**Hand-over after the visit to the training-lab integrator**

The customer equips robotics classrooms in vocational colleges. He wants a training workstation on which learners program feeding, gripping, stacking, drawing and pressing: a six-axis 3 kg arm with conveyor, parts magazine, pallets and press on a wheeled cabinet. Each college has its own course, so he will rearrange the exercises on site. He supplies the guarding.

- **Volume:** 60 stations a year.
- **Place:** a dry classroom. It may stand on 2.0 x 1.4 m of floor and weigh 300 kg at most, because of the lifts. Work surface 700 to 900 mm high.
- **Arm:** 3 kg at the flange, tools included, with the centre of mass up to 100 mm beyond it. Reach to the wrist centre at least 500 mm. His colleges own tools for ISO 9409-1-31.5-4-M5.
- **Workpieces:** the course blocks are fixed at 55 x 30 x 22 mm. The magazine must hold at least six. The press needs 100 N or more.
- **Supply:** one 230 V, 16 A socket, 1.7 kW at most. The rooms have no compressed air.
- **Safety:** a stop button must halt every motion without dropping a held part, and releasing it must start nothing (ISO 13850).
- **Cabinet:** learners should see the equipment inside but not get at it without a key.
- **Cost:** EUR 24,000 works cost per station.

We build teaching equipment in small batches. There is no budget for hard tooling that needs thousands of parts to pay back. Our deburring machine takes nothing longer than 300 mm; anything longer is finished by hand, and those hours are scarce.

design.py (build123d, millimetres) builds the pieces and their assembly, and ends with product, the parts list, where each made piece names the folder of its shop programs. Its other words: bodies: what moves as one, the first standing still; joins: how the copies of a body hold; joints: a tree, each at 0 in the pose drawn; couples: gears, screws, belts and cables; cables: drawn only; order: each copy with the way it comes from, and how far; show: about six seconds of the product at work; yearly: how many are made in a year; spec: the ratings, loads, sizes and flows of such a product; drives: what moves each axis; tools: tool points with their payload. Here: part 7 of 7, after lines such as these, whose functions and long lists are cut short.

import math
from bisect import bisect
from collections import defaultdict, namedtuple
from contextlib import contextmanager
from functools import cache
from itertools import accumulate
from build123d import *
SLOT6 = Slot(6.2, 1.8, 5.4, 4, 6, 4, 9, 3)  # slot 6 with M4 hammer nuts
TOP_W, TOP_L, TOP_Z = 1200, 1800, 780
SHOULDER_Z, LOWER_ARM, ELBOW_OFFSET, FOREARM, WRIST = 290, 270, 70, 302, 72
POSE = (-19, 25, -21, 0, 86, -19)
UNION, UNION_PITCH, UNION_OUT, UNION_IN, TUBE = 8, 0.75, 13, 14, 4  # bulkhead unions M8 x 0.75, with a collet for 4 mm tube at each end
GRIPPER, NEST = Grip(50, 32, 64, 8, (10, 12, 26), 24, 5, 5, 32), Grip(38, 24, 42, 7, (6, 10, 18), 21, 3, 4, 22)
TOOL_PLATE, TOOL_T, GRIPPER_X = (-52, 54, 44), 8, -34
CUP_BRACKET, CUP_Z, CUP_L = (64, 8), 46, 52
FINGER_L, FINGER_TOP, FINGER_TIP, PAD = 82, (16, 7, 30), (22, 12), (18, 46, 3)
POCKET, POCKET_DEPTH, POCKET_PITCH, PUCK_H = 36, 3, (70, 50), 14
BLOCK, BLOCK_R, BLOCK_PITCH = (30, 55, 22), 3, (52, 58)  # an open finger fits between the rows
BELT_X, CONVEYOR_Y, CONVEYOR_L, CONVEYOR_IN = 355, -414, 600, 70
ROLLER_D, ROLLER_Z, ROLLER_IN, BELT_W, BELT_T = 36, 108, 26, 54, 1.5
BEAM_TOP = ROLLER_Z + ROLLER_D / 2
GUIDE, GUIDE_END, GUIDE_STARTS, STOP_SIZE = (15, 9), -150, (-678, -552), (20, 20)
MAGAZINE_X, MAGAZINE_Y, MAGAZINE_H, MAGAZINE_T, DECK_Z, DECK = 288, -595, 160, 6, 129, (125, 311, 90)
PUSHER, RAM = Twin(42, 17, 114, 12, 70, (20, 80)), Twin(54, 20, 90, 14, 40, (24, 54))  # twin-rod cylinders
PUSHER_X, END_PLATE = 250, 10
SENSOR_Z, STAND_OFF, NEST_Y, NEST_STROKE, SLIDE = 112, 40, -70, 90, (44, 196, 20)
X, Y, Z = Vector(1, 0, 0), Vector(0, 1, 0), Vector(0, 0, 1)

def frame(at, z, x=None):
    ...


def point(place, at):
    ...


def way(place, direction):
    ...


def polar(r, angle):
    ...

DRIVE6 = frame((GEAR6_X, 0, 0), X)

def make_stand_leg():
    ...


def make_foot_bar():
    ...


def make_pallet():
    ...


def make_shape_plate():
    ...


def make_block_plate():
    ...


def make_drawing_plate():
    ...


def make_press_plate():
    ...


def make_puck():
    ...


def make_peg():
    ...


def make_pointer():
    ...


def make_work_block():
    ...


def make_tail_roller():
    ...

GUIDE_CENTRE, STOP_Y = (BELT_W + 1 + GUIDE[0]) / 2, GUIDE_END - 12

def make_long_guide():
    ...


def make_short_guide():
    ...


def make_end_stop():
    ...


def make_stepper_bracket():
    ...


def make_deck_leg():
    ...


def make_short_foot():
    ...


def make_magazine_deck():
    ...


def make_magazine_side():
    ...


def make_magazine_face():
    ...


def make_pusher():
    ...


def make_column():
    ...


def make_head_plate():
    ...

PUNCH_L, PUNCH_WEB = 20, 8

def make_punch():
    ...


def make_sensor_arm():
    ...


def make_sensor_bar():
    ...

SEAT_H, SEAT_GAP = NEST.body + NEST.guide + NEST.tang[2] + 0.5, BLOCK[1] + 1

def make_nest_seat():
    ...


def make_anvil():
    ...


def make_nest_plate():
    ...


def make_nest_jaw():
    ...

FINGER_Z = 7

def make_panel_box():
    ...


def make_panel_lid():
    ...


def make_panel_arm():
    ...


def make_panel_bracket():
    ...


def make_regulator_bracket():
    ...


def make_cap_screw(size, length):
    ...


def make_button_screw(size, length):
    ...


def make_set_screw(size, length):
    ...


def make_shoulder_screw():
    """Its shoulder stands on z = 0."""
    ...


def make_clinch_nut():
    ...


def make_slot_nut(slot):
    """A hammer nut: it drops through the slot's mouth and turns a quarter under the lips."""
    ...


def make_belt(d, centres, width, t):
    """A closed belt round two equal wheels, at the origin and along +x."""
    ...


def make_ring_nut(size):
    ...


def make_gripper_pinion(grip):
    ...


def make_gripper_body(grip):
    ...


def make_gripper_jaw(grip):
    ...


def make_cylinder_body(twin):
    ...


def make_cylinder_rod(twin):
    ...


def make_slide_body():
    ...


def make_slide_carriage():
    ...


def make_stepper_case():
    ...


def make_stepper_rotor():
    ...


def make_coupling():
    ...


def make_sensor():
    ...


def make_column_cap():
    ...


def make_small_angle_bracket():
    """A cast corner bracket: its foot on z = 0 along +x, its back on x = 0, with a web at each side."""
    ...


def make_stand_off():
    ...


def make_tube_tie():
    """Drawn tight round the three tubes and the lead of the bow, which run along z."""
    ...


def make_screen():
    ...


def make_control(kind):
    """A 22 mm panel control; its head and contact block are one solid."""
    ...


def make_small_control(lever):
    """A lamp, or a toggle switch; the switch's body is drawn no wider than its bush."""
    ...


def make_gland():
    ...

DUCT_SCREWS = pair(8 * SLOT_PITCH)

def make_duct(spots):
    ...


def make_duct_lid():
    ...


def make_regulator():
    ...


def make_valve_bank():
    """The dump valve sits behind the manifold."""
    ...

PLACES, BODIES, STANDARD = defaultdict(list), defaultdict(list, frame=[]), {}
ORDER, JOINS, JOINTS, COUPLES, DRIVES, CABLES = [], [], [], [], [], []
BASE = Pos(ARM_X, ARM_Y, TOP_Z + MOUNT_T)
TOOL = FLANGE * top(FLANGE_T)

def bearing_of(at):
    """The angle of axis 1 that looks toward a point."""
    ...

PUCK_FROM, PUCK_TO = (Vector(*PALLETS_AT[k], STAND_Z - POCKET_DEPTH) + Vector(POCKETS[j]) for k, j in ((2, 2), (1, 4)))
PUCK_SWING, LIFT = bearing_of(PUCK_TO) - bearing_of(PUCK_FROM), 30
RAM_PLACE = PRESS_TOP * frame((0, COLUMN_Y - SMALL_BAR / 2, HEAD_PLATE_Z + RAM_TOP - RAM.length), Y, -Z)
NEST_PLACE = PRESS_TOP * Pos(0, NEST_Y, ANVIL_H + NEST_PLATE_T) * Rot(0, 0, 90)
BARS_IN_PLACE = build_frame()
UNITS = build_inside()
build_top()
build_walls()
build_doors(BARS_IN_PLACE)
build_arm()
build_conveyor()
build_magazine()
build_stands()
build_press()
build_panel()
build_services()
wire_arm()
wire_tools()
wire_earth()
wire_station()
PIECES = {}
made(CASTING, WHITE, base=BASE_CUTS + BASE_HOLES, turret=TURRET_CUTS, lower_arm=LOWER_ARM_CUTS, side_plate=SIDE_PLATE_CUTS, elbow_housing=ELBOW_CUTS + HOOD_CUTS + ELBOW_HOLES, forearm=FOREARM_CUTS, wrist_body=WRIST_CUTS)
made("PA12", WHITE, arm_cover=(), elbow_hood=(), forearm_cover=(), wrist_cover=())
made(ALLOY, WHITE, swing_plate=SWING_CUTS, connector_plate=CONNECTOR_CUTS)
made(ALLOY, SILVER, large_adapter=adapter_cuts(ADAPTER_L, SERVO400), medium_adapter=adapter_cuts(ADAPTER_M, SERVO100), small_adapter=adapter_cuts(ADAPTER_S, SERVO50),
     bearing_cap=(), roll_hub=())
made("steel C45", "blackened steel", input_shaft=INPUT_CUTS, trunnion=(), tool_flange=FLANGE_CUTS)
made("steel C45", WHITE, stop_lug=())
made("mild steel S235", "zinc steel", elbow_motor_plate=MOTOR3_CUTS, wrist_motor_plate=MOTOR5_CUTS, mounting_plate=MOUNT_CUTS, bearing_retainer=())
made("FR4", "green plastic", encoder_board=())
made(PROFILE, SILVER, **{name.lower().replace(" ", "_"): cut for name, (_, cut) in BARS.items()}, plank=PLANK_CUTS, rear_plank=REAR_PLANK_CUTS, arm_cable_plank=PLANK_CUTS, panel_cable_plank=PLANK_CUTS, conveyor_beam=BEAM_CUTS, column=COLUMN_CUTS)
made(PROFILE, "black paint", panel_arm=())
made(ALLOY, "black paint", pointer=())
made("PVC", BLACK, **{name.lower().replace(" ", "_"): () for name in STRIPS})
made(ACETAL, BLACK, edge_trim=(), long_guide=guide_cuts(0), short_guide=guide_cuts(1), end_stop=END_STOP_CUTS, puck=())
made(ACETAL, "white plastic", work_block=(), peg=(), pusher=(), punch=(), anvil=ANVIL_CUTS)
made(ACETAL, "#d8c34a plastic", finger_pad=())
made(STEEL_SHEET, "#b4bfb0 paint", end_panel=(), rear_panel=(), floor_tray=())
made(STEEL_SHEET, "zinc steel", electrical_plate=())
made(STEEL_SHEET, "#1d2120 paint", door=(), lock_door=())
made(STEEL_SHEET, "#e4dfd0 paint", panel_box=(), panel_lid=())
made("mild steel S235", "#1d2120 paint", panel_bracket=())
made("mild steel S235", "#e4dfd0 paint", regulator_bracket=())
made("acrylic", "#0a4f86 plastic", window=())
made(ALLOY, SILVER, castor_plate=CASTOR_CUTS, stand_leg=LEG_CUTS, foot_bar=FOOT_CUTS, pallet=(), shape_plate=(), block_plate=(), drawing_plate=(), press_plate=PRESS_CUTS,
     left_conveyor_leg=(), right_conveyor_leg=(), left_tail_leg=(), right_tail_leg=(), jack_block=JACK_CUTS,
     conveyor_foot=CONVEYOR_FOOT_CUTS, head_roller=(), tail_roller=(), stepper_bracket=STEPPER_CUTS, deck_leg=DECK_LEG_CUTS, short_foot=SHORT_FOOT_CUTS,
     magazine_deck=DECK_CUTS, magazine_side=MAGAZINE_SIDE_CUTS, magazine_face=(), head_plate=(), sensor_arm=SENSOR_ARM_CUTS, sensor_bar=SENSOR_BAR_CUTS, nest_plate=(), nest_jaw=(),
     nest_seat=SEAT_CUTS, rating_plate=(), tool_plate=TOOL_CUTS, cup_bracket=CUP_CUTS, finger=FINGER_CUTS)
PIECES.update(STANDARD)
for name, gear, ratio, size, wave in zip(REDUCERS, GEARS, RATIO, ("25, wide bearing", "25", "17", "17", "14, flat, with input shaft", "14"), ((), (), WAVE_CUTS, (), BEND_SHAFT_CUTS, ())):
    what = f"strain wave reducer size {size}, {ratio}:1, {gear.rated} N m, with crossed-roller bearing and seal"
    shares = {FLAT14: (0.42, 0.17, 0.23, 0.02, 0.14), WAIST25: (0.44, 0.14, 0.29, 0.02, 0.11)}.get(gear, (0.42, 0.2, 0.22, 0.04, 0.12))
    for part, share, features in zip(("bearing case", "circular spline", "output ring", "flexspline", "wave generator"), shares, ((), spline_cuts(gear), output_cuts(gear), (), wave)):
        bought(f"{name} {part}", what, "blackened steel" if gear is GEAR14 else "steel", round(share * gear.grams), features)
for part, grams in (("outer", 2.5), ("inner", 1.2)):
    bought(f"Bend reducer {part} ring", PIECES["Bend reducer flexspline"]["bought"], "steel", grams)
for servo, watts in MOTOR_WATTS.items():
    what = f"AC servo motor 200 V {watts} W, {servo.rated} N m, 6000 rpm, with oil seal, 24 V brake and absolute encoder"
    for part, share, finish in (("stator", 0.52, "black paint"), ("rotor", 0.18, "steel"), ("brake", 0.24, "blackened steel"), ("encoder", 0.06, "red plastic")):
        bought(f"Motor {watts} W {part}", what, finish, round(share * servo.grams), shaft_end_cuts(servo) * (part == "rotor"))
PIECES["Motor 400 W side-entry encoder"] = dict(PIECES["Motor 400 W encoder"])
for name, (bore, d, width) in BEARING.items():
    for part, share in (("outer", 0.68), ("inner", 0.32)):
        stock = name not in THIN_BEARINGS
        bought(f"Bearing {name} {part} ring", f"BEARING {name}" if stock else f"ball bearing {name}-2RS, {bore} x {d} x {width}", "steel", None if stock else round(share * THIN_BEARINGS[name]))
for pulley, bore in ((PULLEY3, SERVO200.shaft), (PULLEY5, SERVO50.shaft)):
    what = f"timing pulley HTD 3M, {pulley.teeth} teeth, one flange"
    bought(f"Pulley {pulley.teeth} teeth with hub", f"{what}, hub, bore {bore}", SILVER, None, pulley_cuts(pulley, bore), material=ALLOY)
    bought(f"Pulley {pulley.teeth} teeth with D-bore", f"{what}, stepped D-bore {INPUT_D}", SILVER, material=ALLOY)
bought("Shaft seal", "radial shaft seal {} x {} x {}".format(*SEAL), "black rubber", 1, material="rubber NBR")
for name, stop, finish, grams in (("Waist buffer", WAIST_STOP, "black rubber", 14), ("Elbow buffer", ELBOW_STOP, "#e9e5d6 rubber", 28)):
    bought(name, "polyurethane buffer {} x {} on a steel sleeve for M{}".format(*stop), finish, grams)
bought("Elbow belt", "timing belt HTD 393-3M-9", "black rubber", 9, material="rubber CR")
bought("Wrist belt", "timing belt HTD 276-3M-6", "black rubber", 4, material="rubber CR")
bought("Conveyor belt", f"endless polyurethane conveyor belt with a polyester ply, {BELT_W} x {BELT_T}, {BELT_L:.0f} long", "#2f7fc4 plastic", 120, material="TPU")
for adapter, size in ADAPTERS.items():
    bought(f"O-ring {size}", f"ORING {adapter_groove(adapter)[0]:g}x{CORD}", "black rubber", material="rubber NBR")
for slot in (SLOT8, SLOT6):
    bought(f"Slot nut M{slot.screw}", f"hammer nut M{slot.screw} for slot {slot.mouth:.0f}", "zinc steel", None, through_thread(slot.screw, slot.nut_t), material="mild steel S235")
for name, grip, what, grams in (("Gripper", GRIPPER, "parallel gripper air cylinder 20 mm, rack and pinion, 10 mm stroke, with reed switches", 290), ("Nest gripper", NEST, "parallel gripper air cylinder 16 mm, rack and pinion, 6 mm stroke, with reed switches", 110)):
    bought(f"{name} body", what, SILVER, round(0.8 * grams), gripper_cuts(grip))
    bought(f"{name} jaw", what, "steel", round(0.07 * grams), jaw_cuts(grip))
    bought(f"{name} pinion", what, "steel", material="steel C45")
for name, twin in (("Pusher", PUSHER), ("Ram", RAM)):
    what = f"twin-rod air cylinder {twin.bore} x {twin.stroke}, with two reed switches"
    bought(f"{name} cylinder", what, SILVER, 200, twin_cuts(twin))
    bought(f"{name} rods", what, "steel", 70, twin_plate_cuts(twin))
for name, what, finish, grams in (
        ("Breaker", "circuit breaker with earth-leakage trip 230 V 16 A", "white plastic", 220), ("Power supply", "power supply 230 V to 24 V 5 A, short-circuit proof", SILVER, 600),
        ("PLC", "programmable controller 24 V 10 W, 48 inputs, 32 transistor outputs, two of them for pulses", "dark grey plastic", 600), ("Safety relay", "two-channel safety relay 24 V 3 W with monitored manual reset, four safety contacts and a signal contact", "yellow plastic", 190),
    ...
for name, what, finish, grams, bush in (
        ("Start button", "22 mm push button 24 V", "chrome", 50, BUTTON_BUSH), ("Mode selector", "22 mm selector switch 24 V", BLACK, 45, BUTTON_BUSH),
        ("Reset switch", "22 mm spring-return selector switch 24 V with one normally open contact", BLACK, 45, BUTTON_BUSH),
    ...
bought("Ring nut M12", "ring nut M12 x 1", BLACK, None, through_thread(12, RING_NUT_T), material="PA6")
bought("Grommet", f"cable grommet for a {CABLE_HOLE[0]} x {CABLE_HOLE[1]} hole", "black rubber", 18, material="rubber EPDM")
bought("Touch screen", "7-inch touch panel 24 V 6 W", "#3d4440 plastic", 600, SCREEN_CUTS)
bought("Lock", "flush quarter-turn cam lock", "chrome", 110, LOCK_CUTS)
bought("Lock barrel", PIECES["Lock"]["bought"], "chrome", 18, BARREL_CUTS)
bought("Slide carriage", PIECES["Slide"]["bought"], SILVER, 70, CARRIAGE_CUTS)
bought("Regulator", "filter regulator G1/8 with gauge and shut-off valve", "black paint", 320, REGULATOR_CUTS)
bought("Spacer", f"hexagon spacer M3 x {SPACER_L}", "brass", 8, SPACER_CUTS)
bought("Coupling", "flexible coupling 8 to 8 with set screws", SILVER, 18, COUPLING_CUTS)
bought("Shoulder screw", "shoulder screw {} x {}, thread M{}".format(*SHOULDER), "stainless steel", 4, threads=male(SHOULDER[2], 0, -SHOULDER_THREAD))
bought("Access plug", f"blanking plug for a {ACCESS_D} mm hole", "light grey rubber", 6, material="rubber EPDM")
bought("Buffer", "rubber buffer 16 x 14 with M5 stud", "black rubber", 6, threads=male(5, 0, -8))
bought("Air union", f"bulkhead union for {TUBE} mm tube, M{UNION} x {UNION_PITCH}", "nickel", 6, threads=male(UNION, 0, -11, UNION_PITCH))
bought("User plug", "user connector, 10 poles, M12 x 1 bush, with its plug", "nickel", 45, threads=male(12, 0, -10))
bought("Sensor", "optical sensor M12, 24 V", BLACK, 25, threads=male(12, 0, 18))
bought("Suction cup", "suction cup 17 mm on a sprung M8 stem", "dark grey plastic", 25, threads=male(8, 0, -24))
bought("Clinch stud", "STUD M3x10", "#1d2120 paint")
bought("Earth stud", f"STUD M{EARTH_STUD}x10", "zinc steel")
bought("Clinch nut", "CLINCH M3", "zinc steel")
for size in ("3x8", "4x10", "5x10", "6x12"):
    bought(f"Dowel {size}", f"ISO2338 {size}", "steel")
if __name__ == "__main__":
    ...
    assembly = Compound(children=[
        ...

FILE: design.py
        *[place * make_tail_roller() for place in PLACES["Tail roller"]],  # Tail roller
        *[place * make_belt(ROLLER_D, CONVEYOR_L - 2 * ROLLER_IN, BELT_W, BELT_T) for place in PLACES["Conveyor belt"]],  # Conveyor belt
        *[place * make_button_screw(5, 16) for place in PLACES["Button screw M5x16"]],  # Button screw M5x16
        *[place * make_long_guide() for place in PLACES["Long guide"]],  # Long guide
        *[place * make_cap_screw(3, 14) for place in PLACES["Cap screw M3x14"]],  # Cap screw M3x14
        *[place * make_short_guide() for place in PLACES["Short guide"]],  # Short guide
        *[place * make_end_stop() for place in PLACES["End stop"]],  # End stop
        *[place * make_button_screw(4, 25) for place in PLACES["Button screw M4x25"]],  # Button screw M4x25
        *[place * make_sensor() for place in PLACES["Sensor"]],  # Sensor
        *[place * make_short_foot() for place in PLACES["Short foot"]],  # Short foot
        *[place * make_stepper_bracket() for place in PLACES["Stepper bracket"]],  # Stepper bracket
        *[place * make_coupling() for place in PLACES["Coupling"]],  # Coupling
        *[place * make_stepper_case() for place in PLACES["Stepper"]],  # Stepper
        *[place * make_stepper_rotor() for place in PLACES["Stepper rotor"]],  # Stepper rotor
        *[place * make_set_screw(4, 6) for place in PLACES["Set screw M4x6"]],  # Set screw M4x6
        *[place * make_deck_leg() for place in PLACES["Deck leg"]],  # Deck leg
        *[place * make_magazine_deck() for place in PLACES["Magazine deck"]],  # Magazine deck
        *[place * make_cylinder_body(PUSHER) for place in PLACES["Pusher cylinder"]],  # Pusher cylinder
        *[place * make_cylinder_rod(PUSHER) for place in PLACES["Pusher rods"]],  # Pusher rods
        *[place * make_pusher() for place in PLACES["Pusher"]],  # Pusher
        *[place * make_magazine_side() for place in PLACES["Magazine side"]],  # Magazine side
        *[place * make_magazine_face() for place in PLACES["Magazine face"]],  # Magazine face
        *[place * make_ring_nut(12) for place in PLACES["Ring nut M12"]],  # Ring nut M12
        *[place * make_work_block() for place in PLACES["Work block"]],  # Work block
        *[place * make_stand_leg() for place in PLACES["Stand leg"]],  # Stand leg
        *[place * make_foot_bar() for place in PLACES["Foot bar"]],  # Foot bar
        *[place * make_pallet() for place in PLACES["Pallet"]],  # Pallet
        *[place * make_puck() for place in PLACES["Puck"]],  # Puck
        *[place * make_shape_plate() for place in PLACES["Shape plate"]],  # Shape plate
        *[place * make_peg() for place in PLACES["Peg"]],  # Peg
        *[place * make_pointer() for place in PLACES["Pointer"]],  # Pointer
        *[place * make_block_plate() for place in PLACES["Block plate"]],  # Block plate
        *[place * make_drawing_plate() for place in PLACES["Drawing plate"]],  # Drawing plate
        *[place * make_press_plate() for place in PLACES["Press plate"]],  # Press plate
        *[place * make_column() for place in PLACES["Column"]],  # Column
        *[place * make_column_cap() for place in PLACES["Column cap"]],  # Column cap
        *[place * make_anvil() for place in PLACES["Anvil"]],  # Anvil
        *[place * make_cap_screw(4, 20) for place in PLACES["Cap screw M4x20"]],  # Cap screw M4x20
        *[place * make_slide_body() for place in PLACES["Slide"]],  # Slide
        *[place * make_slide_carriage() for place in PLACES["Slide carriage"]],  # Slide carriage
        *[place * make_nest_plate() for place in PLACES["Nest plate"]],  # Nest plate
        *[place * make_gripper_body(NEST) for place in PLACES["Nest gripper body"]],  # Nest gripper body
        *[place * make_gripper_jaw(NEST) for place in PLACES["Nest gripper jaw"]],  # Nest gripper jaw
        *[place * make_gripper_pinion(NEST) for place in PLACES["Nest gripper pinion"]],  # Nest gripper pinion
        *[place * make_nest_seat() for place in PLACES["Nest seat"]],  # Nest seat
        *[place * make_nest_jaw() for place in PLACES["Nest jaw"]],  # Nest jaw
        *[place * make_shoulder_screw() for place in PLACES["Shoulder screw"]],  # Shoulder screw
        *[place * make_slot_nut(SLOT6) for place in PLACES["Slot nut M4"]],  # Slot nut M4
        *[place * make_head_plate() for place in PLACES["Head plate"]],  # Head plate
        *[place * make_cylinder_body(RAM) for place in PLACES["Ram cylinder"]],  # Ram cylinder
        *[place * make_cylinder_rod(RAM) for place in PLACES["Ram rods"]],  # Ram rods
        *[place * make_punch() for place in PLACES["Punch"]],  # Punch
        *[place * make_sensor_arm() for place in PLACES["Sensor arm"]],  # Sensor arm
        *[place * make_stand_off() for place in PLACES["Stand-off"]],  # Stand-off
        *[place * make_sensor_bar() for place in PLACES["Sensor bar"]],  # Sensor bar
        *[place * make_cap_screw(4, 50) for place in PLACES["Cap screw M4x50"]],  # Cap screw M4x50
        *[place * make_panel_arm() for place in PLACES["Panel arm"]],  # Panel arm
        *[place * make_small_angle_bracket() for place in PLACES["Small angle bracket"]],  # Small angle bracket
        *[place * make_panel_bracket() for place in PLACES["Panel bracket"]],  # Panel bracket
        *[place * make_panel_box() for place in PLACES["Panel box"]],  # Panel box
        *[place * make_clinch_nut() for place in PLACES["Clinch nut"]],  # Clinch nut
        *[place * make_gland() for place in PLACES["Cable gland"]],  # Cable gland
        *[place * make_panel_lid() for place in PLACES["Panel lid"]],  # Panel lid
        *[place * make_screen() for place in PLACES["Touch screen"]],  # Touch screen
        *[place * make_button_screw(3, 6) for place in PLACES["Button screw M3x6"]],  # Button screw M3x6
        *[place * make_control("button") for place in PLACES["Start button"]],  # Start button
        *[place * make_control("selector") for place in PLACES["Mode selector"]],  # Mode selector
        *[place * make_control("selector") for place in PLACES["Reset switch"]],  # Reset switch
        *[place * make_control("stop") for place in PLACES["Emergency stop"]],  # Emergency stop
        *[place * make_small_control(False) for place in PLACES["Signal lamp"]],  # Signal lamp
        *[place * make_ring_nut(6) for place in PLACES["Ring nut M6"]],  # Ring nut M6
        *[place * make_small_control(True) for place in PLACES["Toggle switch"]],  # Toggle switch
        *[place * make_regulator_bracket() for place in PLACES["Regulator bracket"]],  # Regulator bracket
        *[place * make_cap_screw(6, 14) for place in PLACES["Cap screw M6x14"]],  # Cap screw M6x14
        *[place * make_regulator() for place in PLACES["Regulator"]],  # Regulator
        *[place * make_valve_bank() for place in PLACES["Valve bank"]],  # Valve bank
        *[place * make_duct(DUCT_SCREWS) for place in PLACES["Duct"]],  # Duct
        *[place * make_duct_lid() for place in PLACES["Duct lid"]],  # Duct lid
        *[place * make_tube_tie() for place in PLACES["Tube tie"]],  # Tube tie
    ])

def angles_for(tool):
    """The six axes, from their upright zero and with the elbow up, that bring the flange's face to a place."""
    wrist, upper = point(tool, (0, 0, -WRIST)), math.hypot(FOREARM, ELBOW_OFFSET)
    reach = wrist - point(BASE, (0, 0, SHOULDER_Z))
    corner = lambda a, b, c: math.degrees(math.acos((a * a + b * b - c * c) / (2 * a * b)))
    waist, shoulder = bearing_of(wrist), reach.get_angle(Z) - corner(LOWER_ARM, reach.length, upper)
    elbow = 90 + math.degrees(math.atan2(ELBOW_OFFSET, FOREARM)) - corner(LOWER_ARM, upper, reach.length)
    forearm = Rot(0, 0, waist) * Rot(0, shoulder + elbow, 0)
    out = way(forearm.inverse() * tool, Z)
    roll = math.degrees(math.atan(-out.Y / out.Z))
    bend = math.degrees(math.atan2(-out.rotate(Axis.X, -roll).Z, out.X))
    across = way((forearm * Rot(roll, 0, 0) * Rot(0, bend, 0) * DRIVE6 * Rot(0, 0, 90)).inverse() * tool, X)
    return waist, shoulder, elbow, roll, bend, math.degrees(math.atan2(across.Y, across.X))


def move(seconds, tool=None, **others):
    arm = {f"axis {k + 1}": round((angle - POSE[k] + 180) % 360 - 180, 2) for k, angle in enumerate(angles_for(tool))} if tool is not None else {}
    return {"move": {**arm, **{name.replace("__", ".").replace("_", " "): to for name, to in others.items()}}, "seconds": seconds}


def cup_over(swing, lift):
    """The suction cup just above the carried puck, with the flange looking away from axis 1."""
    at = BASE.position + (PUCK_FROM - BASE.position).rotate(Axis.Z, swing) + Z * (PUCK_H + 0.5 + lift)
    return frame(at, polar(1, bearing_of(at)), -Z) * Pos(-TOOL_PLATE[1] - CUP_BRACKET[1] - CUP_L, 0, -CUP_Z)


def fingers_over(block_top, s, lift):
    """The fingers round a block's upper half; the tool leans toward s along the table, which brings the nest within reach."""
    tip = TOOL_T + GRIPPER.body + GRIPPER.guide + FINGER_Z + FINGER_L
    return Pos(block_top + Z * (lift - GRIP_DEPTH)) * Rot(-s * TOOL_LEAN, 0, 0) * frame((0, 0, 0), -Z, Y * s) * Pos(-GRIPPER_X, 0, -tip)


GRIP_DEPTH, TOOL_LEAN = 9, 20
AT_BELT_END = Vector(BELT_X, STOP_Y - (STOP_SIZE[0] + BLOCK[1]) / 2, TOP_Z + BEAM_TOP + BELT_T + BLOCK[2])
IN_NEST = point(NEST_PLACE, (0, 0, SEAT_H + BLOCK[2]))
# How far each jaw closes on a block, and how far the ram and the pusher go until they meet it
GRIPPER_BITE, NEST_BITE = GRIPPER.gap / 2 + GRIPPER.tang[0] - PAD[2] - BLOCK[0] / 2, NEST.gap / 2 + NEST.tang[0] - BLOCK[0] / 2
RAM_BITE, PUSHER_BITE = RAM_PLACE.position.Z - END_PLATE - PUNCH_L - IN_NEST.Z, PUSHER.stroke - (BELT_X - MAGAZINE_X)

product = {
    "name": "Robot teaching station",
    "yearly": 60,
    "pieces": {name: PIECES[name] for name in PLACES},
    "bodies": dict(BODIES),
    "joins": JOINS,
    "joints": JOINTS,
    "couples": COUPLES,
    "drives": DRIVES,
    "tools": [{"on": "Tool flange-1", "at": TOOL.position, "payload_kg": 3}],
    # Rails:
    #   230 V 16 A: mains inlet -> main switch -> breaker -> robot controller (1.2 kW), compressor (300 W) and power supply.
    #   Earth: mains inlet -> earth block -> a lead of its own to the controller, the compressor, the power supply, the frame, the electrical plate,
    #     and each floor tray, panel and door; the arm's runs in the motor cable.
    #   200 V, three phases from each of the controller's six drives -> motor socket (18 poles and earth) -> a lead each to motors 1 and 2
    #     (2.8 A, 8.5 A peak, 0.75 mm2) and motor 3 (1.6 A, 5 A peak, 0.5 mm2), and the wrist loom to motors 4 to 6 (1 A, 3 A peak, 0.25 mm2).
    #   24 V 2 A: controller's release line, or the brake button -> encoder board -> brake leads -> the brake pair of each power lead
    #     -> each motor's power socket; the board's clamp of 33 V lets the brakes close at once.
    #   5 V 0.5 A: encoder board, from the signal socket's 24 V, with a fused 3.6 V 2.4 Ah cell for the turn counts -> signal loom -> the six encoders.
    #     Each encoder has a data pair of its own, straight through the board and the signal socket to its drive.
    #   24 V 5 A: power supply -> PLC, touch screen, buttons, lamps and toggle switches, five optical sensors, the reed switches of pusher, ram,
    #     slide, nest and gripper (user socket and loom), the coils of valves 1, 2 and 6; through the safety relay -> dump valve, the PLC's outputs
    #     for the coils of valves 3 to 5, and stepper driver (3 A) -> conveyor motor.
    #   The PLC commands the stepper driver by step, direction and enable lines. A cable of 24 V inputs and outputs joins it to the robot controller:
    #     grip, vacuum and cycle requests one way; part ready, gripped, press clear and start the other.
    #   The controller feeds the teach pendant through the rear socket; its stop button and enabling switch lie in the controller's stop chain.
    #   Either stop button opens both channels of the safety relay, which cuts the six servo drives and the stepper driver and vents valves 3 to 5:
    #     the brakes close, these three valves spring to their middle, pusher, ram and slide stop without force, and the grippers keep hold.
    #   Pulling the button out starts nothing. The relay closes only when the reset switch, on its monitored input, is turned and let go; its signal contact
    #     has meanwhile cleared the PLC's outputs, so the valves stay in their middle and the belt stands until the start button is pressed.
    #   The PLC stops the belt while the pusher is out, and lets the ram down only with the slide at its far end.
    #   Air at 0.5 MPa: compressor -> regulator -> valves 1 (gripper), 2 (suction cup), 6 (nest); through the dump valve 3 (pusher), 4 (ram), 5 (slide).
    "cables": CABLES,
    "order": ORDER,
    "show": [
        move(0.7, cup_over(0, LIFT), head_roller=400),
        move(0.25, cup_over(0, 0), head_roller=550),
        move(0.25, cup_over(0, LIFT), head_roller=700, puck__slide=LIFT),
        move(0.6, cup_over(PUCK_SWING, LIFT), head_roller=1050, puck__turn=PUCK_SWING),
        move(0.25, cup_over(PUCK_SWING, 0), head_roller=1200, puck__slide=0),
        move(0.25, cup_over(PUCK_SWING, LIFT), head_roller=1260),
        move(0.4, BASE * Rot(0, 0, bearing_of(PUCK_TO) - POSE[0]) * BASE.inverse() * TOOL),
        move(0.5, TOOL),
        move(0.3, fingers_over(AT_BELT_END, 1, 2 * LIFT)),
        move(0.25, fingers_over(AT_BELT_END, 1, 0)),
        move(0.1, gripper_jaw_1=GRIPPER_BITE),
        move(0.25, fingers_over(AT_BELT_END, 1, 2 * LIFT)),
        move(0.3, TOOL),
        move(0.5, fingers_over(IN_NEST, -1, LIFT)),
        move(0.2, fingers_over(IN_NEST, -1, 0)),
        move(0.1, gripper_jaw_1=0, nest_gripper_jaw_1=NEST_BITE),
        move(0.2, fingers_over(IN_NEST, -1, LIFT), pusher=PUSHER_BITE),
        move(0.5, TOOL, nest=NEST_STROKE, pusher=PUSHER.stroke, block=BELT_X - MAGAZINE_X),
        move(0.2, ram=RAM_BITE),
        move(0.2, ram=0),
    ],
    "spec": {"size": [TOP_W, TOP_L, None], "grams": 260000, "volts": 230, "watts": 1700,
             "flows": [{"of": "air", "bar": 5, "bore": 2.5, "in": point(union, (0, 0, 2 - UNION_IN)), "out": point(union, (0, 0, UNION_OUT - 2))} for union in PLACES["Air union"]]},
}
